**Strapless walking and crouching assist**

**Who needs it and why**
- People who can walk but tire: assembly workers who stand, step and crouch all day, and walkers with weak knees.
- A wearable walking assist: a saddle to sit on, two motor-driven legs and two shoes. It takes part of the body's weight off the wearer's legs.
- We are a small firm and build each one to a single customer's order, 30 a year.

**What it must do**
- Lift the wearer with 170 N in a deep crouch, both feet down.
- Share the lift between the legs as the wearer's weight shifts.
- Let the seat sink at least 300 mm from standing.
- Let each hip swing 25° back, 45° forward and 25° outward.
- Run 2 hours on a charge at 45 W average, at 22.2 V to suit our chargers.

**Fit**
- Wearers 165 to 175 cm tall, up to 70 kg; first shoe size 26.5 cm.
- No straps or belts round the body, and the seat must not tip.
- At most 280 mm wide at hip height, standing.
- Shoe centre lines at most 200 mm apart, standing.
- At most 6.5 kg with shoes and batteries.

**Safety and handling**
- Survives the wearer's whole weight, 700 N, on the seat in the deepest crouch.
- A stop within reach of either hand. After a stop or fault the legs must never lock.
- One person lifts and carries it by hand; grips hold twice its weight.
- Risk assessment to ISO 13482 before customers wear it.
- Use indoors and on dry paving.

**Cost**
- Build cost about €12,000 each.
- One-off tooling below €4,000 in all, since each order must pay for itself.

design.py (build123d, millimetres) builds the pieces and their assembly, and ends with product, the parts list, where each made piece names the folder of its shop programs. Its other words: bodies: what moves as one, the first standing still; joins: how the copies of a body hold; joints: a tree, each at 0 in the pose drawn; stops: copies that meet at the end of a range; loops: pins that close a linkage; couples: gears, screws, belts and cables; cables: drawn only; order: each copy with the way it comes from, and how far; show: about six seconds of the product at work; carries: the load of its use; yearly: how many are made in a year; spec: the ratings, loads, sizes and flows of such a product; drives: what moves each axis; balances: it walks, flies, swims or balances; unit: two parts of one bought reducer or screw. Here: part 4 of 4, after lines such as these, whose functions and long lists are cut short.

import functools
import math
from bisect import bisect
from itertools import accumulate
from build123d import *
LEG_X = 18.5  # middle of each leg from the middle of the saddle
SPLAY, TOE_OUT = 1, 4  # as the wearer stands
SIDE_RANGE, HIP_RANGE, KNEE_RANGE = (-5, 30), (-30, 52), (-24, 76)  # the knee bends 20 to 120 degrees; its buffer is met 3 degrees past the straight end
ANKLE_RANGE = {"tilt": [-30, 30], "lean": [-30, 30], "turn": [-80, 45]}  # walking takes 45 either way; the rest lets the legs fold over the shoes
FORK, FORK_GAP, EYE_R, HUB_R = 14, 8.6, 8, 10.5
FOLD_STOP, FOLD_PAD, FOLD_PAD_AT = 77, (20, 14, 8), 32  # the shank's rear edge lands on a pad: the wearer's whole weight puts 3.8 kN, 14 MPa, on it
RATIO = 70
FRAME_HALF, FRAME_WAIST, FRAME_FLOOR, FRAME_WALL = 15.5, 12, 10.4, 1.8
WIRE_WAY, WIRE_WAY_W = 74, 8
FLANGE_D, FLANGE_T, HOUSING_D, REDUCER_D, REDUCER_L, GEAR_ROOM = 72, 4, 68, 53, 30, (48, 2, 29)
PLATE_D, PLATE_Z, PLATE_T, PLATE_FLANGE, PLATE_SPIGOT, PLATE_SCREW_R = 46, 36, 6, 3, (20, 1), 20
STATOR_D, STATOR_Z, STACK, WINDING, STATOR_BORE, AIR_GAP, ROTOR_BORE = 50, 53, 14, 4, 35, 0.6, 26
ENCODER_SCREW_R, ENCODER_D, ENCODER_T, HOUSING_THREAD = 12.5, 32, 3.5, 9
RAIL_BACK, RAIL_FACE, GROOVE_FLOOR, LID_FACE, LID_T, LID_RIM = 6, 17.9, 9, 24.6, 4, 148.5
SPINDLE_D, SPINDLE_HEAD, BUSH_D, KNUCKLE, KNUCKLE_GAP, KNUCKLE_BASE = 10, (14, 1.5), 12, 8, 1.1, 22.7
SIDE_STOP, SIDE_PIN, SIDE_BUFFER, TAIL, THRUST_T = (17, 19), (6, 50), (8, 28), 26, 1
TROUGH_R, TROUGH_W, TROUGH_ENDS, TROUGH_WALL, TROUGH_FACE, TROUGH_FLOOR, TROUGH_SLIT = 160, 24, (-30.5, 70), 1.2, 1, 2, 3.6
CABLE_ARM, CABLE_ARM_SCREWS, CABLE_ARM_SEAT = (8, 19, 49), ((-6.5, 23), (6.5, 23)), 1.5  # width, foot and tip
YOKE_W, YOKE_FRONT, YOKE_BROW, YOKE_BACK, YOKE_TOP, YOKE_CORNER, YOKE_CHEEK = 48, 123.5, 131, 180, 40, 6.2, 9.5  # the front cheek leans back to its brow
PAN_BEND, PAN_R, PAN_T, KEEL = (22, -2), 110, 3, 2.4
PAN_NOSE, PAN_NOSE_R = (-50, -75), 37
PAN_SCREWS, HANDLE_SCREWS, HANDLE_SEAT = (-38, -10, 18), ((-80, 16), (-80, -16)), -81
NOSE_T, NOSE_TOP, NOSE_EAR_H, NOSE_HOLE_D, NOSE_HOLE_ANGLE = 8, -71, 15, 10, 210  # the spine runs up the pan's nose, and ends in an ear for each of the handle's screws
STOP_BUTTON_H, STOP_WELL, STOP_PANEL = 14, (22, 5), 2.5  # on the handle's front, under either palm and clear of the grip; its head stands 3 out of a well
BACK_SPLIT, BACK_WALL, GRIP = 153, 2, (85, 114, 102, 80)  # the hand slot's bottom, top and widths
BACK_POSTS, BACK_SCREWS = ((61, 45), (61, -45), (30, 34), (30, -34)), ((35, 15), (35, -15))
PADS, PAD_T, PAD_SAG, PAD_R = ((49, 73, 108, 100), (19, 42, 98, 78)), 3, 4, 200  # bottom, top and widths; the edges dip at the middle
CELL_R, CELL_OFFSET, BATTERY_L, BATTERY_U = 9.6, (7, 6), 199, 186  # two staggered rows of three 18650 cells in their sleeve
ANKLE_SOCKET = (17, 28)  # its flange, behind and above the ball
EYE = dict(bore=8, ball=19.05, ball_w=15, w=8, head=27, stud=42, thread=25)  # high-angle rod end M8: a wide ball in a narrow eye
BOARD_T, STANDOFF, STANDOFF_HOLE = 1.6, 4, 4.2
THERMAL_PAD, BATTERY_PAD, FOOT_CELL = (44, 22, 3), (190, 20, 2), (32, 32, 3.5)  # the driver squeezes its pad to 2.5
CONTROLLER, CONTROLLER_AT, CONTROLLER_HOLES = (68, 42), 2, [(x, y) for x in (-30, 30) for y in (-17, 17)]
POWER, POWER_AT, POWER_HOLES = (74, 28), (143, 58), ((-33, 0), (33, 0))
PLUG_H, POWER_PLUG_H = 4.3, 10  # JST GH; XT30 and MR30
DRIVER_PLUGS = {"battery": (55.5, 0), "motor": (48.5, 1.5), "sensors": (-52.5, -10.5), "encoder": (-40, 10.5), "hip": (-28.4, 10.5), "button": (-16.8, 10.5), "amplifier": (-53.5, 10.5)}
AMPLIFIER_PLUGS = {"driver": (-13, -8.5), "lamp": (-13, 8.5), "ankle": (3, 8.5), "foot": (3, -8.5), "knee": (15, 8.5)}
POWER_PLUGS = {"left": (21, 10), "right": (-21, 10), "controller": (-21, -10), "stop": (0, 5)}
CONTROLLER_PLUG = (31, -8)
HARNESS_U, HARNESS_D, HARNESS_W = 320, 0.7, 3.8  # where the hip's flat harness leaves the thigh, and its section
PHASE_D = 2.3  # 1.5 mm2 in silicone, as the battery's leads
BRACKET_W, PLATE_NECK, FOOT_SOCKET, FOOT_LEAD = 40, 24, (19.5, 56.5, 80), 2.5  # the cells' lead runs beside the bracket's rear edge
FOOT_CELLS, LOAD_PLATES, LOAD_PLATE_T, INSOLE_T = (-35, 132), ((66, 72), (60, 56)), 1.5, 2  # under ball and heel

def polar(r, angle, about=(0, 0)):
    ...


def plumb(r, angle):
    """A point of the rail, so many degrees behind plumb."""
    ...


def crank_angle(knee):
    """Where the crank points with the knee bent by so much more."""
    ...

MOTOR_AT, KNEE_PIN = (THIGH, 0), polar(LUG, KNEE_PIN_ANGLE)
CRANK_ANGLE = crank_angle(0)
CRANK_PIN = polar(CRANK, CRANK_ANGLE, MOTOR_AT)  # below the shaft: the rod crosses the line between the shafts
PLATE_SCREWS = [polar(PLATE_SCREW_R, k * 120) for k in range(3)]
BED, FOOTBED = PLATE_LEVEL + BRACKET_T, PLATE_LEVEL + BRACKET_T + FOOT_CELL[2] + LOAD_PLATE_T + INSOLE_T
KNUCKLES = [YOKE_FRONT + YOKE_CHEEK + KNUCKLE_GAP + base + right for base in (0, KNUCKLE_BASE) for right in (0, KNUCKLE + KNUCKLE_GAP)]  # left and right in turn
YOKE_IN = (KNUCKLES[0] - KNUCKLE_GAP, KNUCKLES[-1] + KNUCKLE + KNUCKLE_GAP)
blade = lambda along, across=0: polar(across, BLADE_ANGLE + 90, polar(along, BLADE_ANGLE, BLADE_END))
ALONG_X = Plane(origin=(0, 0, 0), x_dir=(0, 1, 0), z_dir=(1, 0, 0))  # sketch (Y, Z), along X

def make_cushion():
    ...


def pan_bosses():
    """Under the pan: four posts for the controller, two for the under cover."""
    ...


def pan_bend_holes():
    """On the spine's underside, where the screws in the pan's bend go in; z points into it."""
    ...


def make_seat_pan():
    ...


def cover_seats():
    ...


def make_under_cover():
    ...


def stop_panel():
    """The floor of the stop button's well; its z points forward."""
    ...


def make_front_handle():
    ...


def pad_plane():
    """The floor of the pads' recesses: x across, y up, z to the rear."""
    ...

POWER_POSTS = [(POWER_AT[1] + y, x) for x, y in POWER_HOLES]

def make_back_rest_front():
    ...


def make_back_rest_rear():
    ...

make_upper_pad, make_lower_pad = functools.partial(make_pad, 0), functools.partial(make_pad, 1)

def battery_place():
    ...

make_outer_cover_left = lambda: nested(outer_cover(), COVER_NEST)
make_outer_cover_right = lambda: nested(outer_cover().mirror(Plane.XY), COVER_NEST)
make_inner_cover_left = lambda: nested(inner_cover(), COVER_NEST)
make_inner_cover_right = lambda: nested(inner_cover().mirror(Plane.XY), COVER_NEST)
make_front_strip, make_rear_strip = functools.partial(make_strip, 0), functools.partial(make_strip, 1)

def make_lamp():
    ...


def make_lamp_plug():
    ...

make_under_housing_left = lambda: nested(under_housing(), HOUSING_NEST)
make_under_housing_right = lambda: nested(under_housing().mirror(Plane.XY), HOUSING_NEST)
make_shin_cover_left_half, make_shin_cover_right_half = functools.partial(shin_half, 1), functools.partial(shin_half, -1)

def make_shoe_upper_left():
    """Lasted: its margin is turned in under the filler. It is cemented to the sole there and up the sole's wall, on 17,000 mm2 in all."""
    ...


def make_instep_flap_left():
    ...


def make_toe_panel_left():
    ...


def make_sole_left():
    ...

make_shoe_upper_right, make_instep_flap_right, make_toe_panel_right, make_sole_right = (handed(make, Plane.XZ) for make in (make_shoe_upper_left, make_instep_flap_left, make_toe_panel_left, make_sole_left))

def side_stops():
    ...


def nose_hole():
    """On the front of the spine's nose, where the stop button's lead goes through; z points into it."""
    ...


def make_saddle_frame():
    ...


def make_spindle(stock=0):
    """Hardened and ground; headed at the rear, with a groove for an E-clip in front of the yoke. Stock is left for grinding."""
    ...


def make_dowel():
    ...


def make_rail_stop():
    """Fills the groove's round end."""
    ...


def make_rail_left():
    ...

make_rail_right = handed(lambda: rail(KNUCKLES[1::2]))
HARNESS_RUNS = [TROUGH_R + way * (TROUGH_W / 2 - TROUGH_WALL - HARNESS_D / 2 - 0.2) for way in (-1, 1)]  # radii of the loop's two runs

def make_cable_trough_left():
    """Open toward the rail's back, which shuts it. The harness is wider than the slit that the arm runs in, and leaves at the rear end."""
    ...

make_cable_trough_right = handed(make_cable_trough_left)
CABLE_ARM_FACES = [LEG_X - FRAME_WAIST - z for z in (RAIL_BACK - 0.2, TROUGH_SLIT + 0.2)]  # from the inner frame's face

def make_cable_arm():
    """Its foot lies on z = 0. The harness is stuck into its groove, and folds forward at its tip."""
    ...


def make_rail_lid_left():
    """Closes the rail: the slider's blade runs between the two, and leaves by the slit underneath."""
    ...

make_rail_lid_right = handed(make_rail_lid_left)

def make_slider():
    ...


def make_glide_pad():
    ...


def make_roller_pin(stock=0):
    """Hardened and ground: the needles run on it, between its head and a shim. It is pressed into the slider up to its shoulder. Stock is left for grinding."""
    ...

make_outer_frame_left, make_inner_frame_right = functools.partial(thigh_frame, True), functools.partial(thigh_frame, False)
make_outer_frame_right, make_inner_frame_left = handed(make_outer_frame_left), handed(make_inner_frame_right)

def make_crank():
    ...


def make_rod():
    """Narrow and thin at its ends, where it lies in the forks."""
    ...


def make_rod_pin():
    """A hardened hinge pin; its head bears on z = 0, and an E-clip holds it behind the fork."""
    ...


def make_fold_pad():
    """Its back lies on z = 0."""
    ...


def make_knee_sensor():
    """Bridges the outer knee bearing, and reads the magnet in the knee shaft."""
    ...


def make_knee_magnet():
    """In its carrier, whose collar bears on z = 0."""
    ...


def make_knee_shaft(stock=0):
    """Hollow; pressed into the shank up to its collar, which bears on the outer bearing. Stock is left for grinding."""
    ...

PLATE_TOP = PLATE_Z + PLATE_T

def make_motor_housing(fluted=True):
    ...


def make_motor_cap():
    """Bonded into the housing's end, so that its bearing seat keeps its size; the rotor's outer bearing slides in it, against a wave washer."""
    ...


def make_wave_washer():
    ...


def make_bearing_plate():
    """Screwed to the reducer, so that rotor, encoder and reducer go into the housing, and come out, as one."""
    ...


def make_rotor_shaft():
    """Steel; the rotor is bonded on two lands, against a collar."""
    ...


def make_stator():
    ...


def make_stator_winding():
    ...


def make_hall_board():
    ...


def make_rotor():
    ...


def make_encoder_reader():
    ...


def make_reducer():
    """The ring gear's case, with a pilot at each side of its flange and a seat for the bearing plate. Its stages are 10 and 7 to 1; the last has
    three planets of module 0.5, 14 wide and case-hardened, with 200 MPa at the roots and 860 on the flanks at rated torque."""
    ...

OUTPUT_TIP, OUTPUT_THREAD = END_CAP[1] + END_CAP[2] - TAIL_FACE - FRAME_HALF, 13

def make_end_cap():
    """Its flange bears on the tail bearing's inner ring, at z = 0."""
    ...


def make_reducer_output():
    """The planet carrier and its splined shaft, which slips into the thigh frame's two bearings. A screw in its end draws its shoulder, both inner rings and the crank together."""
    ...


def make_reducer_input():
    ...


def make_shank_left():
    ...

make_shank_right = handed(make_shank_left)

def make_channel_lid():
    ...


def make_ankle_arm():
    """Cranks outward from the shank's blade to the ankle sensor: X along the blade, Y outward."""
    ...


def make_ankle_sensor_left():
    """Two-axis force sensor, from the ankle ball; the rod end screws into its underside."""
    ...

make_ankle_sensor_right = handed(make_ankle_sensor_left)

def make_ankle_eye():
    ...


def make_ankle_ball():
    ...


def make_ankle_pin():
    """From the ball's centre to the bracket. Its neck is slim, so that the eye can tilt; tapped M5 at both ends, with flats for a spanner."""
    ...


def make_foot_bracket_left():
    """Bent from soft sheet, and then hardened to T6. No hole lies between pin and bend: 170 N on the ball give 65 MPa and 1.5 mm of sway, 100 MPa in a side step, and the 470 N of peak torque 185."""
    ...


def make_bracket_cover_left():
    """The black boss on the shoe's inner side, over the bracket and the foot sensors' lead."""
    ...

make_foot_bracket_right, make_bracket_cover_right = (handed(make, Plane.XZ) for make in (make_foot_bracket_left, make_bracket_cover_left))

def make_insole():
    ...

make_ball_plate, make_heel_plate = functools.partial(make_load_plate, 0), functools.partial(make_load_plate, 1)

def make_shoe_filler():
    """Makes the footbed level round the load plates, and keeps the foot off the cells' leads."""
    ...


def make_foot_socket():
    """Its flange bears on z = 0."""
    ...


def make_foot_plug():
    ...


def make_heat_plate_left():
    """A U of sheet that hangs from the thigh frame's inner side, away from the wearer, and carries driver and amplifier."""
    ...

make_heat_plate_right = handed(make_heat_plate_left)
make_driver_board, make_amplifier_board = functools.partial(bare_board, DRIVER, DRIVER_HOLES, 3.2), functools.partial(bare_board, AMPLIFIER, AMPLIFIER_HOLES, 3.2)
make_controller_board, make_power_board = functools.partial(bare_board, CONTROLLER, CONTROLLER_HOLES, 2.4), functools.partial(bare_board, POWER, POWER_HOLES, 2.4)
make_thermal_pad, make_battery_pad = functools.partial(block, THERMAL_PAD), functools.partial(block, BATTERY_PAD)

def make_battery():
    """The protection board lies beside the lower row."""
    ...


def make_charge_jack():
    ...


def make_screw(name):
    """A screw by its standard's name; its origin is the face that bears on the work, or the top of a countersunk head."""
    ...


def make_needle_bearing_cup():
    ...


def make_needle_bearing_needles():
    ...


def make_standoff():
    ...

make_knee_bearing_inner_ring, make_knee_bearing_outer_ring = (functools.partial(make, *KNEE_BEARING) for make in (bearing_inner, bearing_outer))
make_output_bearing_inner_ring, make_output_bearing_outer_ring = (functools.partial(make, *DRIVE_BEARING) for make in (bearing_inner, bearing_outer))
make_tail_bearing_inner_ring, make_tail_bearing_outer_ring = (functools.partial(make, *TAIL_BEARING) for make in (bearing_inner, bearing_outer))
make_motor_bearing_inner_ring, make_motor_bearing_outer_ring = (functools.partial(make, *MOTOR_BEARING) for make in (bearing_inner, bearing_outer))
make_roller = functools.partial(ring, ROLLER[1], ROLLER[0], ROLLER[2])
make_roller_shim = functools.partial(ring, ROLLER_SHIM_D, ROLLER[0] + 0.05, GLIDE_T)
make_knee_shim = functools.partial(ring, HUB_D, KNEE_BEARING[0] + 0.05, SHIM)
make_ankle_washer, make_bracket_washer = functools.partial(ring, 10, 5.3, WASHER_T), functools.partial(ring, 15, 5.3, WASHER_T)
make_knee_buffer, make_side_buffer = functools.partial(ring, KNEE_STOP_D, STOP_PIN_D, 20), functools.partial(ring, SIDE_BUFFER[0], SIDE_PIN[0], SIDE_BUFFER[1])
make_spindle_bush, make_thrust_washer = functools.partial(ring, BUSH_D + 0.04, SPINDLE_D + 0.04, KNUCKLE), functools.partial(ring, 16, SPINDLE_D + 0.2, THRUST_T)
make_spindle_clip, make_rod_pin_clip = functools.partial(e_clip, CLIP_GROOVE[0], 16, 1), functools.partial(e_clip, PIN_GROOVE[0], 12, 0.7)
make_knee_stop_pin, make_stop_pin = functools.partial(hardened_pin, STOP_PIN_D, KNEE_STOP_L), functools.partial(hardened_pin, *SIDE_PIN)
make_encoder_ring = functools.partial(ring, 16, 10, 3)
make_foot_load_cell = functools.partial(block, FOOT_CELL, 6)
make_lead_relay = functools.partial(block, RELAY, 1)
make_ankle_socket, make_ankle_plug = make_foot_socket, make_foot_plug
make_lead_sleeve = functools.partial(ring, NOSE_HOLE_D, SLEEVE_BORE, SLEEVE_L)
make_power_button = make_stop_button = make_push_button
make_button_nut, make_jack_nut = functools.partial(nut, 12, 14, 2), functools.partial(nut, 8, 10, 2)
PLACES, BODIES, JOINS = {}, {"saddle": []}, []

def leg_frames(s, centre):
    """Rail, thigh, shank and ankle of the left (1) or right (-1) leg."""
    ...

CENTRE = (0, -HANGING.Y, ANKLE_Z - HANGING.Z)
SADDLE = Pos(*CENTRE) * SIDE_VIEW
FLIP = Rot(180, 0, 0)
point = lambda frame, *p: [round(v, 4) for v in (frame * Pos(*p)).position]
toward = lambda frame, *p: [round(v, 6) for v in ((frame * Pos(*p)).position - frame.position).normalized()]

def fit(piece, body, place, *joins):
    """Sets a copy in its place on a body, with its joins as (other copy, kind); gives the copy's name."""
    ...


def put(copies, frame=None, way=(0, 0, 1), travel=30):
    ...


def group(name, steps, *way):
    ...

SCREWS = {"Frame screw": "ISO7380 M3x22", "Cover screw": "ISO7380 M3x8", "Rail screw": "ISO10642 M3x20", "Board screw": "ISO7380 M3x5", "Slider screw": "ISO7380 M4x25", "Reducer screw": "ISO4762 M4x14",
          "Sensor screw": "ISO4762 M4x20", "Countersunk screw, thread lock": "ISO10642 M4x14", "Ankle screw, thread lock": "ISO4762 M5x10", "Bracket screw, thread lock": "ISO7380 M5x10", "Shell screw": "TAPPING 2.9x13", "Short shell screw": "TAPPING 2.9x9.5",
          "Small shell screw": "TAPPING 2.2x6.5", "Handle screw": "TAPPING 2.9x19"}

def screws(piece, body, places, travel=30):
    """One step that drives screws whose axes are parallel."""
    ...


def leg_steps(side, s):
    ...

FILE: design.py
def all_steps():
    back = lambda x, p=(0, 0), way=1: SADDLE * ALONG_X.location * Pos(*p, x) * (FLIP if way < 0 else Pos())  # the copy's Z points to the rear, or to the front
    under = lambda x, y, z=0: SADDLE * Pos(x, y, z) * Rot(90, 0, 0)  # the copy's Z points down
    rear, front, above, below = ((SADDLE, way) for way in ((1, 0, 0), (-1, 0, 0), (0, 1, 0), (0, -1, 0)))
    low = PAN_BEND[1] - PAN_R - PAN_T
    frame, pan = fit("Saddle frame", "saddle", SADDLE), fit("Seat pan", "saddle", SADDLE)
    button, sleeve = SADDLE * stop_panel().location, SADDLE * nose_hole().offset(0.5).location
    handle = [put(fit("Front handle", "saddle", SADDLE)), put(fit("Stop button", "saddle", button), button, (0, 0, 1), 20), put(fit("Button nut", "saddle", button * Pos(0, 0, -STOP_PANEL) * FLIP), button, (0, 0, -1), 25)]
    steps = [put(pan), put(frame, *above, 60), screws("Countersunk screw, thread lock", "saddle", [under(x, low - KEEL) for x in PAN_SCREWS], 20),
             *[screws("Cover screw", "saddle", [SADDLE * hole.offset(-PAN_T).location * FLIP], 12) for hole in pan_bend_holes()], put(fit("Lead sleeve", "saddle", sleeve, (frame, "glue")), sleeve, (0, 0, 1), 15),
             *group("handle", handle, button, (0, 0, 1), 40), screws("Handle screw", "saddle", [back(HANDLE_SEAT, p) for p in HANDLE_SCREWS], 25), put(fit("Controller board", "saddle", under(CONTROLLER_AT, low - 3)), *below, 30),
             screws("Small shell screw", "saddle", [under(x, low - 3 - BOARD_T, z) for x, z in pan_bosses()[0]], 12), put(fit("Under cover", "saddle", SADDLE), SADDLE, (0.3, -1, 0), 40),
             screws("Short shell screw", "saddle", [under(x, y - 2, z) for x, z, y in cover_seats()], 15)]
    for side, s in (("left", 1), ("right", -1)):
        steps += group(f"{side} leg", leg_steps(side, s), SADDLE, (0, 0, s), 80)
    washers = [fit("Thrust washer", "saddle", back(x + (KNUCKLE_GAP - THRUST_T) / 2)) for x in (YOKE_IN[0], KNUCKLES[0] + KNUCKLE, YOKE_IN[1] - KNUCKLE_GAP)]
    buffers = [fit("Side buffer", "saddle", back(YOKE_IN[1] - 0.5 - SIDE_BUFFER[1], p)) for p in side_stops()]
    shell = fit("Back rest front", "saddle", SADDLE)
    return steps + [put(washers, SADDLE, (0, 0, 1), 40), put(fit("Spindle", "saddle", back(YOKE_BACK, way=-1)), *rear, 65), put(fit("Spindle clip", "saddle", back(YOKE_FRONT - 1.15) * Rot(0, 0, 180)), *above, 20),
                    put(buffers[0], SADDLE, (0, 0, 1), 20), put(buffers[1], SADDLE, (0, 0, -1), 20), put([fit("Stop pin", "saddle", back(YOKE_BACK - 0.5 - SIDE_PIN[1], p), (frame, "press"), (buffer, "press")) for p, buffer in zip(side_stops(), buffers)], *rear, 55),
                    *group("back rest", [put(shell), put(fit("Power board", "saddle", back(POWER_AT[0], (POWER_AT[1], 0)) * Rot(0, 0, 90)), *rear, 30), screws("Small shell screw", "saddle", [back(POWER_AT[0] + BOARD_T, p) for p in POWER_POSTS], 12)], *front, 50),
                    screws("Cover screw", "saddle", [back(YOKE_BROW - 3.5, p, -1) for p in BACK_SCREWS], 20),
                    put(fit("Back rest rear", "saddle", SADDLE), *rear, 40), screws("Shell screw", "saddle", [back(BACK_SPLIT - 4, p, -1) for p in BACK_POSTS], 35),
                    put([fit(name, "saddle", SADDLE * pad_plane().offset(-PAD_T).location, (shell, "glue")) for name in ("Upper pad", "Lower pad")], *front, 20),
                    put(fit("Cushion", "saddle", SADDLE, (pan, "glue")), SADDLE, (-0.2, 1, 0), 100)]


ORDER = all_steps()


# ---- Cables
def cable(d, colour, *runs):
    """A cable along straight runs (body, frame, corners), bent round each corner."""
    corners = [(body, (frame * Pos(*p)).position) for body, frame, points in runs for p in points]
    legs = [b - a for (_, a), (_, b) in zip(corners, corners[1:])]
    bends = [0, *(3.2 * d * math.tan(math.radians(a.get_angle(b)) / 2) for a, b in zip(legs, legs[1:])), 0]
    room = [leg.length / max(a + b, 0.1) for leg, a, b in zip(legs, bends, bends[1:])]
    through = [(*corners[0], legs[0])]
    for k, (body, corner) in enumerate(corners[1:-1], 1):
        reach = bends[k] * min(room[k - 1], room[k], max(1, 8 / max(bends[k], 0.1)))
        through += [(body, corner - legs[k - 1].normalized() * reach, legs[k - 1]), (body, corner + legs[k].normalized() * reach, legs[k])]
    through.append((*corners[-1], legs[-1]))
    apart = [p for p, last in zip(through, [None, *through]) if not last or (p[1] - last[1]).length > 0.5]
    return {"d": d, "finish": f"{colour} rubber", "through": [[body, [round(v, 2) for v in p], [round(v, 4) for v in way.normalized()]] for body, p, way in apart]}


def leads(d, across, *runs):
    """A red and a black lead side by side, which lie apart along the given way."""
    return [cable(d, colour, *[(body, Pos(Vector(across) * way * 0.72 * d) * frame, points) for body, frame, points in runs]) for colour, way in (("red", 1), ("black", -1))]


def plug(at, rise, height=PLUG_H):
    """Out of a socket on a board, and up to the first bend."""
    return [(*at, BOARD_T + height), (*at, BOARD_T + height + rise)]


POWER_BOARD = SADDLE * ALONG_X.location * Pos(POWER_AT[1], 0, POWER_AT[0]) * Rot(0, 0, 90)
CONTROLLER_BOARD = SADDLE * Pos(CONTROLLER_AT, PAN_BEND[1] - PAN_R - PAN_T - 3) * Rot(90, 0, 0)


def leg_cables(side, s):
    rail_at, thigh_at, shank_at, ankle_at = leg_frames(s, CENTRE)
    n, pack = (1 - s) // 2, thigh_at * battery_place()
    on = lambda body, frame, *points: (f"{side} {body}", frame, [(x, y, s * z) for x, y, z in points])  # z outward
    own = lambda piece, *points, body="thigh": (f"{side} {body}", PLACES[piece][n], points)
    thigh, shank = functools.partial(on, "thigh", thigh_at), functools.partial(on, "shank", shank_at)
    driver = lambda name, rise, *more, height=PLUG_H: own("Driver board", *plug(DRIVER_PLUGS[name], rise, height), *more)
    amplifier = lambda name, rise, *more: own("Amplifier board", *plug(AMPLIFIER_PLUGS[name], rise), *more)
    foot_at = PLACES[f"Sole {side}"][0]
    foot = lambda *points: (f"{side} foot", foot_at, [(x, s * y, z) for x, y, z in points])

    def to_motor(y, *ends):
        """Between frame and cover, through the slot in the reducer's flange, and along a flute of the housing; y: across the flute."""
        at = lambda r, z: (-math.sqrt(r * r - y * y), y, z)
        return [thigh((278 - 0.5 * s * y, s * y - 39, 13.9)), own("Motor housing", (-50 - 0.6 * s * y, y, -1.6), at(27.9, -1.6), at(27.9, REDUCER_L + 2.5), *[at(*end) for end in ends])]

    def down_shank(k):
        """Through the inner frame, in a loop under the knee, and down the shank's channel."""
        off, face = (k - 0.5) * 2, -FORK / 2 - 1.7
        bow = [(*polar(60 + off, a, (100, -7)), -2) for a in (242, 258, 274)] + [(*blade(a, c + off), -2) for a, c in ((-222, -1.2), (-195, 0), (-108, 0))]
        return [thigh((WIRE_WAY + 22, -27 - 2 * k, 4), (WIRE_WAY - off * 1.2, -25 - 2 * k, -4), (WIRE_WAY - off * 1.2, 2.5 - off, -7), (44, 4 - off, face), (*polar(27 + off, -15), face), (*polar(28 + off, -60), face)),
                shank((*polar(28 + off, 4), face), (*polar(21 + off, -38), face), (16 + off, -23.3 + off * 0.6, face), (28 + off * 0.55, -31 + off * 0.85, -5), (60 + off * 0.55, -51.7 + off * 0.85, -5), *bow,
                      (*blade(-96, 2 + off), -4.1), (*blade(-76, 7.5 + off), -4.3), (*blade(-58, 7.5 + off), -5), (*blade(-46, 7.5 + off), -8.4), (*blade(-18, 8 + off), -8.4))]

    # The hip's loop bends at 15 thicknesses, and rolls between 30 degrees before plumb and 14 behind it
    (still, moving), middle, in_arm = HARNESS_RUNS, (TROUGH_FLOOR + RAIL_BACK) / 2, -FRAME_WAIST - CABLE_ARM_FACES[0] - HARNESS_D / 2 - 0.1
    bend = [polar((moving - still) / 2, a - 92, plumb(TROUGH_R, -2)) for a in range(-15, -180, -30)]
    loop = [(*p, middle) for p in (*[plumb(moving, a) for a in range(22, -2, -4)], *bend, *[plumb(still, a) for a in range(2, TROUGH_ENDS[1] + 5, 4)])]
    gap = (KNUCKLES[1] + KNUCKLE + KNUCKLES[2]) / 2  # it passes the spindle between the middle knuckles
    aslant, under, edge = toward(thigh_at, 1, 1, 0), BED + 1.5, (BRACKET_W + FOOT_LEAD) / 2
    return [
        *leads(PHASE_D, aslant, driver("battery", 8, height=POWER_PLUG_H), thigh((185, -27, 10), (150, -26, 13.9), (68, -25, 13.9), (68, 38, 13.9), (68, 44, 0)), on("thigh", pack, (-BATTERY_L / 2, 0, 0))),
        *leads(1.5, aslant, own("Charge jack", (0, 0, -13), (0, 0, -21)), thigh((310, -55, 13), (120, -43, 14), (62, -29, 14), (62, 37, 14), (62, 49, 1)), on("thigh", pack, (-BATTERY_L / 2, 6, 0))),
        *[cable(PHASE_D, colour, own("Driver board", *plug((DRIVER_PLUGS["motor"][0], DRIVER_PLUGS["motor"][1] + 3.5 * (k - 1)), 11.8, POWER_PLUG_H)), *to_motor(2.4 * k - 2.3, (22, 45.5), (22, STATOR_Z - WINDING)))
          for k, colour in enumerate(("orange", "yellow", "blue"))],
        cable(2.4, "black", driver("sensors", 7.5, (-22, -4.5, 14), (6, -4.5, 23), (58, -5.5, 23.4)), *to_motor(-4.7, (22, 44.5), (22, STATOR_Z - WINDING - 1.2))),
        cable(1.8, "black", driver("encoder", 8, (-14, 5, 16), (8, 5, 23), (58, 8.5, 23.4)), *to_motor(4.6, (22.5, PLATE_TOP + 1.7), (ENCODER_D / 2, PLATE_TOP + 1.7))),
        cable(1.4, "black", amplifier("knee", 9.8), thigh((235, -37, 6.5), (200, -26, 9), (120, -23, 9), (85, -20, 13.5), (53, -15, 13.5), (53, 0, 13.5), (26, 0, 13.5), (19, 0, FRAME_HALF + 0.9), (7, 0, FRAME_HALF + 0.9))),
        *leads(1, aslant, driver("button", 9.5, (62, 11.5, 15.4)), thigh((262, -42, 3), (300, -46, 0), (378, -45.5, 0)), own("Power button", (0, 0, -13))),
        cable(2.4, "grey", driver("amplifier", 8, (-25, -4, 13), (25, -6, 14), (56, -10.5, 14)), own("Amplifier board", *plug(AMPLIFIER_PLUGS["driver"], 8)[::-1])),
        *leads(0.9, aslant, amplifier("lamp", 10), thigh((190, -28, 10), (120, -21, 10), (85, -17, 13.5), (57, -12, 13.5), (57, 36, 13.5), (42, 52, 2), (26, 52.3, 0)), own("Lamp plug", (13, 0, -8), (7, 0, -8))),
        cable(1.8, "black", amplifier("ankle", 7.5), thigh((190, -34.5, 6)), *down_shank(1), on("shank", ankle_at, (13, 50, -22), (40, 48, -8), (46, ANKLE_SOCKET[1], 0), (ANKLE_SOCKET[0] + 17, ANKLE_SOCKET[1], 0))),
        cable(1.8, "black", amplifier("foot", 10), thigh((190, -31, 7.5)), *down_shank(0), on("shank", ankle_at, (14, 44, -31), (32, 26, -25)),
              foot((50, 54, 100), (50, *FOOT_SOCKET[1:]), (FOOT_SOCKET[0] + 17, *FOOT_SOCKET[1:]))),
        cable(1.8, "black", foot((FOOT_SOCKET[0] - 12, *FOOT_SOCKET[1:]), (1, 55.5, FOOT_SOCKET[2]), (6.5, 52.1, 67), (edge, 52.1, 37.5), (edge, 49.5, 31), (edge, 45.5, 22), (edge, 38, under), (edge - 1, 25, under), (5, 7, under), (FOOT_CELLS[0] + FOOT_CELL[0] / 2, 7, under))),
        cable(1.6, "black", foot((FOOT_CELLS[0] + FOOT_CELL[0] / 2, -8, under), (FOOT_CELLS[1] - FOOT_CELL[0] / 2, -8, under))),
        cable(HARNESS_D, "black", driver("hip", 9.8), thigh((150, -38, 6.2), (172, -47, 5.5), (215, -48, 5.5), (296, -50, 5.5), (312, -50, in_arm), (HARNESS_U, -50, in_arm), (HARNESS_U, CABLE_ARM[2] + 2.5, in_arm), (HARNESS_U - 6, CABLE_ARM[2] + 1.5, middle - LEG_X)),
              on("rail", rail_at, *loop, (gap, -33, middle), (gap, -16, middle)), ("saddle", SADDLE, [(gap, 3, s * 9), (gap, 8, s * 26), (164, 42, s * 30)]), ("saddle", POWER_BOARD, plug(POWER_PLUGS[side], 14)[::-1]))]


def saddle_cables():
    def up_spine(way, *angles):
        """Beside the spine, round the yoke's step, and up the yoke's flank."""
        return [(x, y, way * z) for x, y, z in (*[(*polar(104, a, PAN_BEND), 13.3) for a in angles], (121.5, -38, 13.3), (126, -27.5, 16), (127.5, -24.8, 27), (128, -5, 26.8), (146, 22, 26.8), (158, 42, 26.8))]
    nose = [(*polar(PAN_NOSE_R - lift, NOSE_HOLE_ANGLE + turn, PAN_NOSE), z) for lift, turn, z in ((13, 0, 0), (13, 25, 13.3), (6, 55, 13.3))]
    return [*leads(1.5, toward(SADDLE, 1, -0.3, 0), ("saddle", CONTROLLER_BOARD, [(*CONTROLLER_PLUG, BOARD_T + 2.2)]), ("saddle", SADDLE, [(43, -121.8, -14), (47.5, -103.5, -13.3), *up_spine(-1, -62, -50, -38)]), ("saddle", POWER_BOARD, plug(POWER_PLUGS["controller"], 9)[::-1])),
            cable(2.4, "black", ("saddle", PLACES["Stop button"][0], [(0, 0, -13), (0, 0, -18)]), ("saddle", SADDLE, [*nose, *up_spine(1, -90, -76, -62, -50, -38)]), ("saddle", POWER_BOARD, plug(POWER_PLUGS["stop"], 9)[::-1]))]


# Hip and ankle have no drive, brake or friction: the wearer's body holds and moves them, and only the swinging foot leaves the floor
FREE = {"holds_by": "load", "posed": True, "lifted": True}


def crank_turn(knee):
    """The motor drives the crank, and the knee follows through the rod."""
    return round(crank_angle(knee) - CRANK_ANGLE, 1)


def joints(side, s):
    # The hip has no pin: the slider rolls along the rail, about the arc's centre. One rod end gives the ankle's three axes
    rail_at, thigh_at, _, ankle_at = leg_frames(s, CENTRE)
    across = toward(thigh_at, 0, 0, 1)
    hinge = lambda name, on, moves, at, axis, **more: {"name": f"{side} {name}", "type": "hinge", "on": on if on == "saddle" else f"{side} {on}", "moves": f"{side} {moves}", "at": at, "axis": axis, **more}
    other = "right" if s > 0 else "left"  # a leg swings inward only when the other has made room
    return [hinge("side swing", "saddle", "rail", list(CENTRE), [0, -s, 0], range=[a - SPLAY for a in SIDE_RANGE], after={f"{other} side swing": 12}, **FREE),
            hinge("hip", "rail", "thigh", point(rail_at, 0, 0, s * GROOVE_FLOOR), toward(thigh_at, 0, 0, -1), range=list(HIP_RANGE), **FREE),
            hinge("knee", "thigh", "shank", point(thigh_at, 0, 0), across, range=list(KNEE_RANGE)),
            hinge("crank", "thigh", "crank", point(thigh_at, *MOTOR_AT), across, range=sorted(map(crank_turn, KNEE_RANGE))),
            hinge("rod", "crank", "rod", point(thigh_at, *CRANK_PIN), across), hinge("rotor", "thigh", "rotor", point(thigh_at, *MOTOR_AT, s * (FRAME_HALF + STATOR_Z)), across),
            {**hinge("ankle", "shank", "foot", point(ankle_at, 0, 0), across, range=ANKLE_RANGE, **FREE), "type": "ball"}]


def stops(side, n):
    return [*[{"joint": f"{side} side swing", "at": a - SPLAY, "between": [f"Rail {side}-1", f"Side buffer-{k}"]} for a, k in zip(SIDE_RANGE, (n, 3 - n))],
            {"joint": f"{side} knee", "at": FOLD_STOP, "between": [f"Shank {side}-1", f"Fold pad-{n}"]},
            *[{"joint": f"{side} hip", "at": a, "between": [f"Roller-{4 * n - k}", f"Rail stop-{2 * n - j}"]} for a, k, j in zip(HIP_RANGE, (0, 3), (0, 1))]]


def stance(side, hip, knee, ankle):
    return {f"{side} hip": hip, f"{side} crank": crank_turn(knee), f"{side} ankle.turn": ankle}


made = lambda name, material, finish, **more: {name: {"folder": name.lower().replace(" ", "_"), "material": material, "finish": finish, **more}}
pair = lambda name, material, finish: made(f"{name} left", material, finish) | made(f"{name} right", material, finish)
bought = lambda name, what, material, finish, grams, **more: {name: {"bought": what, "material": material, "finish": finish, "grams": grams, **more}}
tapped = lambda d, pitch, start, end, male=False: [{"male": male, "d": d, "pitch": pitch, "from": start, "to": end}]
HARD_ALU, ALU, SHEET_ALU, STEEL, BEARING_STEEL = "aluminium 7075-T6", "aluminium 6061-T6", "aluminium 5052-H32", "alloy steel 42CrMo4", "bearing steel 100Cr6"
WHITE, GREY, BLACK, CHARCOAL = "#f1f1ec paint", "#8e9196 paint", "#1b1b1d paint", "#2b2b2e paint"
ANODISED = "#222225 anodised aluminium"
MOTOR = "frameless torque motor 50 x 14, bore 26, 0.42 N m, peak 1.2, 24 V winding, Hall sensors and winding thermistor"
REDUCER = "two-stage planetary reducer 53 mm, 70 to 1, 26 N m, peak 50 N m, splined shaft"
ENCODER, KNEE_SENSOR = "magnetic encoder ring and reader, bore 10, 4096 steps", "absolute magnetic angle sensor, 12 bit, 3.3 V, with its magnet"
FOOT_CONNECTOR, ANKLE_CONNECTOR = (f"push-pull connector 7 mm, 6 pins, key {key}, panel socket and plug" for key in "AB")
LAMP_NAME = "green LED light bar 24 x 6, 2.1 V 10 mA, with keyed two-way socket and plug"

EYE_NAME, NEEDLES = "high-angle rod end M8, male, bore 8, tilts 33 degrees, 8 kN", "full-complement drawn cup needle bearing HN0808, 8 x 12 x 8, 6.7 kN static"
BUTTON = dict(material="PC", threads=tapped(12, 0.75, [0, 0, 0], [0, 0, -9], True))

PIECES = (
    made("Saddle frame", HARD_ALU, ANODISED) | made("Seat pan", "PA12", WHITE) | made("Front handle", "PA12", WHITE) | made("Under cover", "PA12", BLACK) | made("Cushion", "foam", "#8f9298 foam")
    | made("Back rest front", "PA12", WHITE) | made("Back rest rear", "PA12", WHITE) | made("Upper pad", "foam", "#8f9298 foam") | made("Lower pad", "foam", "#8f9298 foam") | made("Spindle", STEEL, "blackened steel")
    | pair("Rail", HARD_ALU, ANODISED) | pair("Rail lid", HARD_ALU, "#38383c anodised aluminium") | made("Rail stop", "rubber", "black rubber") | made("Slider", HARD_ALU, ANODISED)
    | made("Glide pad", "PET", "black plastic") | made("Roller pin", BEARING_STEEL, "ground steel") | pair("Cable trough", "PA12", BLACK) | made("Cable arm", "PA12", BLACK)
    | pair("Outer frame", HARD_ALU, ANODISED) | pair("Inner frame", HARD_ALU, ANODISED) | pair("Outer cover", "PA12", WHITE) | pair("Inner cover", "PA12", WHITE) | pair("Under housing", "PA12", CHARCOAL)
    | made("Front strip", "PA12", GREY) | made("Rear strip", "PA12", GREY) | made("Crank", STEEL, "blackened steel") | made("Rod", HARD_ALU, "aluminium") | made("Knee shaft", STEEL, "blackened steel")
    | made("Motor housing", ALU, "#9a9ea6 anodised aluminium") | made("Motor cap", ALU, "aluminium") | made("Bearing plate", ALU, "aluminium") | made("Rotor shaft", STEEL, "blackened steel") | made("End cap", STEEL, "blackened steel")
    | pair("Shank", HARD_ALU, ANODISED) | made("Channel lid", "ABS", "black plastic") | made("Shin cover left half", "PA12", WHITE) | made("Shin cover right half", "PA12", WHITE)
    | made("Ankle arm", HARD_ALU, ANODISED) | made("Ankle pin", STEEL, "blackened steel") | pair("Foot bracket", HARD_ALU, ANODISED) | pair("Bracket cover", "PA12", BLACK)
    | made("Ball plate", HARD_ALU, "aluminium") | made("Heel plate", HARD_ALU, "aluminium") | made("Shoe filler", "foam", "black foam")
    | pair("Sole", "foam", "#2a2a2c foam") | made("Insole", "foam", "black foam") | pair("Heat plate", SHEET_ALU, "aluminium") | made("Thermal pad", "silicone", "grey rubber")
    | made("Driver board", "FR4", "green") | made("Amplifier board", "FR4", "green") | made("Controller board", "FR4", "green") | made("Power board", "FR4", "green")
    | bought("Stator", MOTOR, "laminated silicon steel", "steel", 69) | bought("Stator winding", MOTOR, "copper, potted", "copper", 22) | bought("Hall board", MOTOR, "glass-epoxy board", "green", 2)
    | bought("Rotor", MOTOR, "steel ring with neodymium magnets", "nickel", 49) | bought("Encoder reader", ENCODER, "glass-epoxy board, potted", "black plastic", 4) | bought("Encoder ring", ENCODER, "ferrite on steel", "black", 2)
    | bought("Reducer", REDUCER, "steel and aluminium", "#b4b7bd anodised aluminium", 160, threads=[thread for p in PLATE_SCREWS for thread in tapped(3, 0.5, [*p, PLATE_Z], [*p, REDUCER_L])])
    | bought("Reducer output", REDUCER, "steel", "steel", 200, threads=tapped(4, 0.7, [0, 0, OUTPUT_TIP], [0, 0, OUTPUT_TIP + OUTPUT_THREAD])) | bought("Reducer input", REDUCER, "steel", "steel", 8)
    | bought("Wave washer", "wave spring washer for bearing 688, 15.6 x 12.8 x 0.2, 20 N", "spring steel", "bright steel", 0.1, flexible=True)
    | bought("Knee sensor", KNEE_SENSOR, "glass-epoxy board, potted", "black plastic", 2) | bought("Knee magnet", KNEE_SENSOR, "neodymium in aluminium", "aluminium", 1.5)
    | bought("Foot socket", FOOT_CONNECTOR, "brass", "black", 2) | bought("Foot plug", FOOT_CONNECTOR, "brass", "black", 3) | bought("Ankle socket", ANKLE_CONNECTOR, "brass", "black", 2) | bought("Ankle plug", ANKLE_CONNECTOR, "brass", "black", 3)
    | bought("Roller", "needle track roller RSTO5, 7 x 16 x 7.8, greased, 2,550 N static", "bearing steel 100Cr6", "bright steel", 8.5) | bought("Roller shim", "shim ring 7 x 13 x 0.5", "steel", "steel", 0.4) | bought("Bracket washer", "large washer ISO7093 M5, 15 x 1", "zinc steel", "zinc steel", 1.2)
    | bought("Rod pin", "hardened and ground hinge pin 8 h6 x 14, headed, with groove", "bearing steel 100Cr6", "steel", 6.7)
    | bought("Needle bearing cup", NEEDLES, "case-hardened sheet steel", "bright steel", 1.5) | bought("Needle bearing needles", NEEDLES, "bearing steel 100Cr6", "bright steel", 1.5)
    | bought("Knee shim", "shim ring 15 x 19 x 0.5", "steel", "steel", 0.4)
    | bought("Fold pad", "self-adhesive polyurethane buffer 20 x 14 x 8, 95 Shore A", "TPU", "black rubber", 2.7)
    | bought("Knee buffer", "polyurethane tube 5 x 8, 20 long", "TPU", "black rubber", 0.7) | bought("Side buffer", "polyurethane tube 6 x 8, 28 long", "TPU", "black rubber", 0.7)
    | bought("Lead sleeve", "polyurethane tube 8 x 10, 10 long", "TPU", "black rubber", 0.3)
    | bought("Knee stop pin", "hardened dowel pin 5 m6 x 30, steel, ISO 8734", "hardened steel, 60 HRC", "ground steel", 4.6) | bought("Stop pin", "hardened dowel pin 6 m6 x 50, steel, ISO 8734", "hardened steel, 60 HRC", "ground steel", 11)
    | bought("Spindle bush", "wrapped plain bearing 10 x 12 x 8, steel-backed PTFE, ISO 3547, 140 MPa swivelling", "steel, bronze and PTFE", "steel", 2) | bought("Thrust washer", "PTFE washer 10 x 16 x 1", "PTFE", "white plastic", 0.3)
    | bought("Ankle eye", EYE_NAME, "zinc steel", "blackened steel", 28, threads=tapped(8, 1.25, [0, EYE["stud"], 0], [0, 15, 0], True)) | bought("Ankle ball", EYE_NAME, "bearing steel", "chrome", 21)
    | bought("Battery", "lithium-ion pack 22.2 V 2.2 Ah, six 18650 cells, with protection board, thermistor, 20 A fuse, and a charge port with 3 A fuse and blocking diode", "lithium-ion cells in shrink sleeve", "blue plastic", 300)
    | bought("Battery pad", "self-adhesive low-profile hook-and-loop tape 20 x 190, 2 thick when mated", "PA6", "black plastic", 3)
    | bought("Lead relay", "surface-mount power relay 14 x 13 x 9.5, one make contact 20 A, coil 12 V 0.64 W", "copper and steel in PBT", "black plastic", 4)
    | bought("Lamp", LAMP_NAME, "PC", "#6fe08a plastic", 1) | bought("Lamp plug", LAMP_NAME, "PA6", "white plastic", 0.1) | bought("Foot load cell", "flat load cell 32 x 32, 1 kN, strain gauge bridge", "aluminium", "aluminium", 9)
    | bought("Power button", "latching push switch 12 mm, mushroom head, 24 V 3 A", finish="black plastic", grams=6, **BUTTON) | bought("Stop button", "latching stop push button 12 mm, mushroom head, two normally closed contacts, 24 V 3 A", finish="#dcdcd8 plastic", grams=6, **BUTTON)
    | bought("Button nut", "panel nut M12 x 0.75", "brass", "nickel", 1, threads=tapped(12, 0.75, [0, 0, 0], [0, 0, 2])) | bought("Jack nut", "panel nut M8 x 1", "brass", "nickel", 0.6, threads=tapped(8, 1, [0, 0, 0], [0, 0, 2]))
    | {"Charge jack": {"bought": "JACK 5.5x2.1"}, "Ankle washer": {"bought": "ISO7089 M5"}, "Dowel": {"bought": "ISO2338 4x24"}, "Spindle clip": {"bought": "DIN6799 8"}, "Rod pin clip": {"bought": "DIN6799 6"},
       "Standoff": {"bought": "STANDOFF M3x4"}}
    | {f"{name} bearing {ring_name} ring": {"bought": f"BEARING {size}"} for name, size in (("Knee", 6902), ("Output", 6903), ("Tail", 6902), ("Motor", 688)) for ring_name in ("inner", "outer")}
    | {name: {"bought": size, "finish": "blackened steel"} for name, size in SCREWS.items()})
for side in ("left", "right"):
    shoe = f"sewn walking shoe upper with hook-and-loop flap, 26.5 cm, {side}"
    PIECES |= bought(f"Shoe upper {side}", shoe, "leather", "#1d1d1f leather", 80) | bought(f"Instep flap {side}", shoe, "leather", "#f1f1ee leather", 18) | bought(f"Toe panel {side}", shoe, "leather", "#b4b6ba leather", 3)
    PIECES |= bought(f"Ankle sensor {side}", f"two-axis force sensor 500 N, strain gauge bridges, {side}", "aluminium", BLACK, 26, threads=tapped(8, 1.25, [0, 15, 0], [0, EYE["stud"] + 1, 0]))
LEGS = (("left", 1, 1), ("right", -1, 2))
CABLES = [*leg_cables("left", 1), *leg_cables("right", -1), *saddle_cables()]

if __name__ == "__main__":
    assembly = Compound(children=[
        PLACES["Saddle frame"][0] * make_saddle_frame(),  # Saddle frame-1
        PLACES["Seat pan"][0] * make_seat_pan(),  # Seat pan-1
        PLACES["Front handle"][0] * make_front_handle(),  # Front handle-1
        *[place * make_screw(SCREWS["Handle screw"]) for place in PLACES["Handle screw"]],  # Handle screw
        *[place * make_screw(SCREWS["Shell screw"]) for place in PLACES["Shell screw"]],  # Shell screw
        *[place * make_screw(SCREWS["Countersunk screw, thread lock"]) for place in PLACES["Countersunk screw, thread lock"]],  # Countersunk screw, thread lock
        PLACES["Controller board"][0] * make_controller_board(),  # Controller board-1
        *[place * make_screw(SCREWS["Small shell screw"]) for place in PLACES["Small shell screw"]],  # Small shell screw
        PLACES["Under cover"][0] * make_under_cover(),  # Under cover-1
        *[place * make_screw(SCREWS["Short shell screw"]) for place in PLACES["Short shell screw"]],  # Short shell screw
        PLACES["Outer frame left"][0] * make_outer_frame_left(),  # Outer frame left-1
        PLACES["Inner frame left"][0] * make_inner_frame_left(),  # Inner frame left-1
        PLACES["Shank left"][0] * make_shank_left(),  # Shank left-1
        *[place * make_crank() for place in PLACES["Crank"]],  # Crank
        *[place * make_knee_shaft() for place in PLACES["Knee shaft"]],  # Knee shaft
        *[place * make_reducer_output() for place in PLACES["Reducer output"]],  # Reducer output
        *[place * make_rod() for place in PLACES["Rod"]],  # Rod
        *[place * make_slider() for place in PLACES["Slider"]],  # Slider
        *[place * make_needle_bearing_cup() for place in PLACES["Needle bearing cup"]],  # Needle bearing cup
        *[place * make_needle_bearing_needles() for place in PLACES["Needle bearing needles"]],  # Needle bearing needles
        *[place * make_channel_lid() for place in PLACES["Channel lid"]],  # Channel lid
        *[place * make_rod_pin() for place in PLACES["Rod pin"]],  # Rod pin
        *[place * make_rod_pin_clip() for place in PLACES["Rod pin clip"]],  # Rod pin clip
        *[place * make_roller_pin() for place in PLACES["Roller pin"]],  # Roller pin
        *[place * make_glide_pad() for place in PLACES["Glide pad"]],  # Glide pad
        *[place * make_roller() for place in PLACES["Roller"]],  # Roller
        *[place * make_knee_stop_pin() for place in PLACES["Knee stop pin"]],  # Knee stop pin
        *[place * make_dowel() for place in PLACES["Dowel"]],  # Dowel
        *[place * make_knee_bearing_outer_ring() for place in PLACES["Knee bearing outer ring"]],  # Knee bearing outer ring
        *[place * make_knee_bearing_inner_ring() for place in PLACES["Knee bearing inner ring"]],  # Knee bearing inner ring
        *[place * make_output_bearing_outer_ring() for place in PLACES["Output bearing outer ring"]],  # Output bearing outer ring
        *[place * make_output_bearing_inner_ring() for place in PLACES["Output bearing inner ring"]],  # Output bearing inner ring
        *[place * make_tail_bearing_outer_ring() for place in PLACES["Tail bearing outer ring"]],  # Tail bearing outer ring
        *[place * make_tail_bearing_inner_ring() for place in PLACES["Tail bearing inner ring"]],  # Tail bearing inner ring
        *[place * make_fold_pad() for place in PLACES["Fold pad"]],  # Fold pad
        *[place * make_knee_magnet() for place in PLACES["Knee magnet"]],  # Knee magnet
        *[place * make_knee_sensor() for place in PLACES["Knee sensor"]],  # Knee sensor
        *[place * make_motor_housing() for place in PLACES["Motor housing"]],  # Motor housing
        *[place * make_rotor_shaft() for place in PLACES["Rotor shaft"]],  # Rotor shaft
        *[place * make_stator() for place in PLACES["Stator"]],  # Stator
        *[place * make_stator_winding() for place in PLACES["Stator winding"]],  # Stator winding
        *[place * make_hall_board() for place in PLACES["Hall board"]],  # Hall board
        *[place * make_motor_cap() for place in PLACES["Motor cap"]],  # Motor cap
        *[place * make_bearing_plate() for place in PLACES["Bearing plate"]],  # Bearing plate
        *[place * make_motor_bearing_outer_ring() for place in PLACES["Motor bearing outer ring"]],  # Motor bearing outer ring
        *[place * make_motor_bearing_inner_ring() for place in PLACES["Motor bearing inner ring"]],  # Motor bearing inner ring
        *[place * make_rotor() for place in PLACES["Rotor"]],  # Rotor
        *[place * make_encoder_ring() for place in PLACES["Encoder ring"]],  # Encoder ring
        *[place * make_encoder_reader() for place in PLACES["Encoder reader"]],  # Encoder reader
        *[place * make_wave_washer() for place in PLACES["Wave washer"]],  # Wave washer
        *[place * make_screw(SCREWS["Cover screw"]) for place in PLACES["Cover screw"]],  # Cover screw
        *[place * make_reducer() for place in PLACES["Reducer"]],  # Reducer
        *[place * make_reducer_input() for place in PLACES["Reducer input"]],  # Reducer input
        *[place * make_screw(SCREWS["Reducer screw"]) for place in PLACES["Reducer screw"]],  # Reducer screw
        *[place * make_knee_shim() for place in PLACES["Knee shim"]],  # Knee shim
        *[place * make_end_cap() for place in PLACES["End cap"]],  # End cap
        *[place * make_knee_buffer() for place in PLACES["Knee buffer"]],  # Knee buffer
        PLACES["Heat plate left"][0] * make_heat_plate_left(),  # Heat plate left-1
        *[place * make_driver_board() for place in PLACES["Driver board"]],  # Driver board
        *[place * make_amplifier_board() for place in PLACES["Amplifier board"]],  # Amplifier board
        *[place * make_lead_relay() for place in PLACES["Lead relay"]],  # Lead relay
        *[place * make_standoff() for place in PLACES["Standoff"]],  # Standoff
        *[place * make_thermal_pad() for place in PLACES["Thermal pad"]],  # Thermal pad
        *[place * make_screw(SCREWS["Board screw"]) for place in PLACES["Board screw"]],  # Board screw
        *[place * make_battery_pad() for place in PLACES["Battery pad"]],  # Battery pad
        PLACES["Under housing left"][0] * make_under_housing_left(),  # Under housing left-1
        *[place * make_power_button() for place in PLACES["Power button"]],  # Power button
        *[place * make_button_nut() for place in PLACES["Button nut"]],  # Button nut
        *[place * make_charge_jack() for place in PLACES["Charge jack"]],  # Charge jack
        *[place * make_jack_nut() for place in PLACES["Jack nut"]],  # Jack nut
        PLACES["Outer cover left"][0] * make_outer_cover_left(),  # Outer cover left-1
        *[place * make_front_strip() for place in PLACES["Front strip"]],  # Front strip
        *[place * make_screw(SCREWS["Slider screw"]) for place in PLACES["Slider screw"]],  # Slider screw
        *[place * make_screw(SCREWS["Frame screw"]) for place in PLACES["Frame screw"]],  # Frame screw
        *[place * make_battery() for place in PLACES["Battery"]],  # Battery
        *[place * make_lamp() for place in PLACES["Lamp"]],  # Lamp
        *[place * make_rear_strip() for place in PLACES["Rear strip"]],  # Rear strip
        PLACES["Inner cover left"][0] * make_inner_cover_left(),  # Inner cover left-1
        *[place * make_shin_cover_left_half() for place in PLACES["Shin cover left half"]],  # Shin cover left half
        *[place * make_shin_cover_right_half() for place in PLACES["Shin cover right half"]],  # Shin cover right half
        *[place * make_ankle_eye() for place in PLACES["Ankle eye"]],  # Ankle eye
        *[place * make_ankle_ball() for place in PLACES["Ankle ball"]],  # Ankle ball
        *[place * make_ankle_arm() for place in PLACES["Ankle arm"]],  # Ankle arm
        PLACES["Ankle sensor left"][0] * make_ankle_sensor_left(),  # Ankle sensor left-1
        *[place * make_screw(SCREWS["Sensor screw"]) for place in PLACES["Sensor screw"]],  # Sensor screw
        PLACES["Sole left"][0] * make_sole_left(),  # Sole left-1
        PLACES["Foot bracket left"][0] * make_foot_bracket_left(),  # Foot bracket left-1
        *[place * make_foot_load_cell() for place in PLACES["Foot load cell"]],  # Foot load cell
        PLACES["Shoe upper left"][0] * make_shoe_upper_left(),  # Shoe upper left-1
        *[place * make_insole() for place in PLACES["Insole"]],  # Insole
        *[place * make_ankle_pin() for place in PLACES["Ankle pin"]],  # Ankle pin
        *[place * make_screw(SCREWS["Bracket screw, thread lock"]) for place in PLACES["Bracket screw, thread lock"]],  # Bracket screw, thread lock
        PLACES["Bracket cover left"][0] * make_bracket_cover_left(),  # Bracket cover left-1
        *[place * make_bracket_washer() for place in PLACES["Bracket washer"]],  # Bracket washer
        *[place * make_ankle_washer() for place in PLACES["Ankle washer"]],  # Ankle washer
        *[place * make_foot_socket() for place in PLACES["Foot socket"]],  # Foot socket
        *[place * make_foot_plug() for place in PLACES["Foot plug"]],  # Foot plug
        *[place * make_ankle_socket() for place in PLACES["Ankle socket"]],  # Ankle socket
        *[place * make_ankle_plug() for place in PLACES["Ankle plug"]],  # Ankle plug
        *[place * make_lamp_plug() for place in PLACES["Lamp plug"]],  # Lamp plug
        *[place * make_ball_plate() for place in PLACES["Ball plate"]],  # Ball plate
        *[place * make_heel_plate() for place in PLACES["Heel plate"]],  # Heel plate
        *[place * make_shoe_filler() for place in PLACES["Shoe filler"]],  # Shoe filler
        PLACES["Instep flap left"][0] * make_instep_flap_left(),  # Instep flap left-1
        PLACES["Toe panel left"][0] * make_toe_panel_left(),  # Toe panel left-1
        *[place * make_screw(SCREWS["Ankle screw, thread lock"]) for place in PLACES["Ankle screw, thread lock"]],  # Ankle screw, thread lock
        PLACES["Rail left"][0] * make_rail_left(),  # Rail left-1
        *[place * make_spindle_bush() for place in PLACES["Spindle bush"]],  # Spindle bush
        *[place * make_rail_stop() for place in PLACES["Rail stop"]],  # Rail stop
        *[place * make_roller_shim() for place in PLACES["Roller shim"]],  # Roller shim
        *[place * make_cable_arm() for place in PLACES["Cable arm"]],  # Cable arm
        PLACES["Cable trough left"][0] * make_cable_trough_left(),  # Cable trough left-1
        PLACES["Cable trough right"][0] * make_cable_trough_right(),  # Cable trough right-1
        PLACES["Rail lid left"][0] * make_rail_lid_left(),  # Rail lid left-1
        *[place * make_screw(SCREWS["Rail screw"]) for place in PLACES["Rail screw"]],  # Rail screw
        PLACES["Outer frame right"][0] * make_outer_frame_right(),  # Outer frame right-1
        PLACES["Inner frame right"][0] * make_inner_frame_right(),  # Inner frame right-1
        PLACES["Shank right"][0] * make_shank_right(),  # Shank right-1
        PLACES["Heat plate right"][0] * make_heat_plate_right(),  # Heat plate right-1
        PLACES["Under housing right"][0] * make_under_housing_right(),  # Under housing right-1
        PLACES["Outer cover right"][0] * make_outer_cover_right(),  # Outer cover right-1
        PLACES["Inner cover right"][0] * make_inner_cover_right(),  # Inner cover right-1
        PLACES["Ankle sensor right"][0] * make_ankle_sensor_right(),  # Ankle sensor right-1
        PLACES["Sole right"][0] * make_sole_right(),  # Sole right-1
        PLACES["Foot bracket right"][0] * make_foot_bracket_right(),  # Foot bracket right-1
        PLACES["Bracket cover right"][0] * make_bracket_cover_right(),  # Bracket cover right-1
        PLACES["Shoe upper right"][0] * make_shoe_upper_right(),  # Shoe upper right-1
        PLACES["Instep flap right"][0] * make_instep_flap_right(),  # Instep flap right-1
        PLACES["Toe panel right"][0] * make_toe_panel_right(),  # Toe panel right-1
        PLACES["Rail right"][0] * make_rail_right(),  # Rail right-1
        PLACES["Rail lid right"][0] * make_rail_lid_right(),  # Rail lid right-1
        *[place * make_thrust_washer() for place in PLACES["Thrust washer"]],  # Thrust washer
        *[place * make_side_buffer() for place in PLACES["Side buffer"]],  # Side buffer
        PLACES["Back rest front"][0] * make_back_rest_front(),  # Back rest front-1
        PLACES["Spindle"][0] * make_spindle(),  # Spindle-1
        PLACES["Spindle clip"][0] * make_spindle_clip(),  # Spindle clip-1
        *[place * make_stop_pin() for place in PLACES["Stop pin"]],  # Stop pin
        PLACES["Power board"][0] * make_power_board(),  # Power board-1
        PLACES["Back rest rear"][0] * make_back_rest_rear(),  # Back rest rear-1
        PLACES["Stop button"][0] * make_stop_button(),  # Stop button-1
        PLACES["Lead sleeve"][0] * make_lead_sleeve(),  # Lead sleeve-1
        PLACES["Upper pad"][0] * make_upper_pad(),  # Upper pad-1
        PLACES["Lower pad"][0] * make_lower_pad(),  # Lower pad-1
        PLACES["Cushion"][0] * make_cushion(),  # Cushion-1
    ])

product = {
    "name": "Bodyweight-support walking assist exoskeleton",
    "yearly": 30,
    "pieces": PIECES,
    "bodies": BODIES,
    # "glue" is retaining compound in the motor and its sun gear, and cement in the shoe and on strips, lamp, sockets, sleeve and stops. Battery, cushion and back pads come off hook-and-loop tape;
    # shin covers, bracket covers, channel lid, fold pads, glide pads, battery pad, thermal pad and the harness in its arm stick by adhesive film. The lead relays are soldered.
    # "press" is clinching at the standoffs, a tube's own stretch at the buffers, and the friction lock of the lamp's plug
    "joins": JOINS,
    "joints": [joint for side, s, n in LEGS for joint in joints(side, s)],
    "stops": [stop for side, s, n in LEGS for stop in stops(side, n)],
    "loops": [{"between": [f"{side} rod", f"{side} shank"], "at": point(leg_frames(s, CENTRE)[1], *KNEE_PIN), "axis": toward(leg_frames(s, CENTRE)[1], 0, 0, 1)} for side, s, n in LEGS],
    "couples": [{"follows": f"{side} rotor", "drive": f"{side} crank", "ratio": RATIO, "between": [f"Reducer input-{n}", f"Reducer output-{n}"], "unit": True} for side, s, n in LEGS],
    # At the crank: 0.42 N m x 70 x 0.9; the peak is the reducer's. With 170 N on the saddle and its own weight, it takes 16 N m upright and 23 in the deepest crouch, where the knee gets 38.
    # Between the two it takes up to 28, so the rated torque lifts 157 N there. The drivers hold the torque that bends the knee to the rated one, and lower the lift when the winding or the bridge gets hot.
    "drives": [{"joint": f"{side} crank", "by": [f"Stator-{n}", f"Rotor-{n}"], "rated": 26, "peak": 50, "speed": 325, "brake": False} for side, s, n in LEGS],
    "balances": True,  # it neither stands nor balances by itself: the wearer does
    "carries": [{"on": ["Cushion-1"], "newtons": 170}],  # the lift in a deep crouch
    # Each leg: pack 22.2 V, 12 A at most, with its 20 A fuse -> keyed XT30 plug -> driver J1; its charge port (3 A fuse, blocking diode) -> 0.5 mm2 leads -> jack; the power button (J6) switches the driver on.
    # Driver: bridge 9 A rated, 19 A peak -> a relay in two of the three phases -> three leads of 1.5 mm2 -> motor (J2); 12 V, 20 mA for the gate drivers and 110 mA for the relays' coils,
    # which hold only while the driver is sound and the gate drivers' line is live;
    # 3.3 V, 0.3 A -> Hall sensors and winding thermistor (J3), rotor encoder (J7) and amplifier (J5). A second thermistor lies at the bridge.
    # Amplifier: 3.3 V -> ankle sensor (J2), heel and ball load cells (J3) and lamp (J4), each through a keyed plug at its far end, and the knee's absolute angle sensor (J5), which needs no homing.
    # Hip harness (driver J4, five pins): 22.2 V, 0.5 A, CAN and the gate drivers' line -> power board (J1, J2, five pins), which gives 5 V, 0.5 A to the controller (J3, six pins).
    # The stop button on the front handle (power board J4) opens two contacts. One starts a timer on the power board, which after 0.6 s cuts the line that feeds both legs' gate drivers, behind a blocking diode: both knees then run free.
    # The controller reads the other, and has the drivers fade the lift out in 0.5 s over CAN, as it does when either power button is struck; a driver that hears nothing for 20 ms does so by itself. No brakes, no fans.
    # A cable of several cores is drawn as one, and without its plugs at the boards; the jack's leads have an in-line plug, so that pack and housing come off
    "cables": CABLES,
    "order": ORDER,
    "show": [{"move": stance("left", 24, 12, 12) | stance("right", -14, -4, -10), "seconds": 1},
             {"move": stance("left", 0, 0, 0) | stance("right", 22, 52, -20), "seconds": 0.8},
             {"move": stance("left", -14, -4, -10) | stance("right", 24, 12, 12), "seconds": 0.8},
             {"move": stance("left", 0, 0, 0) | stance("right", 0, 0, 0) | {"left side swing": 24}, "seconds": 1},
             {"move": {"left side swing": 0, "right side swing": 24}, "seconds": 0.8},
             {"move": stance("left", 32, 62, -30) | stance("right", 32, 62, -30) | {"right side swing": 0}, "seconds": 1.3},
             {"move": stance("left", 0, 0, 0) | stance("right", 0, 0, 0), "seconds": 1.2}],
    "spec": {"grams": 6500, "volts": 22.2, "watts": 45, "run_hours": 2},
}
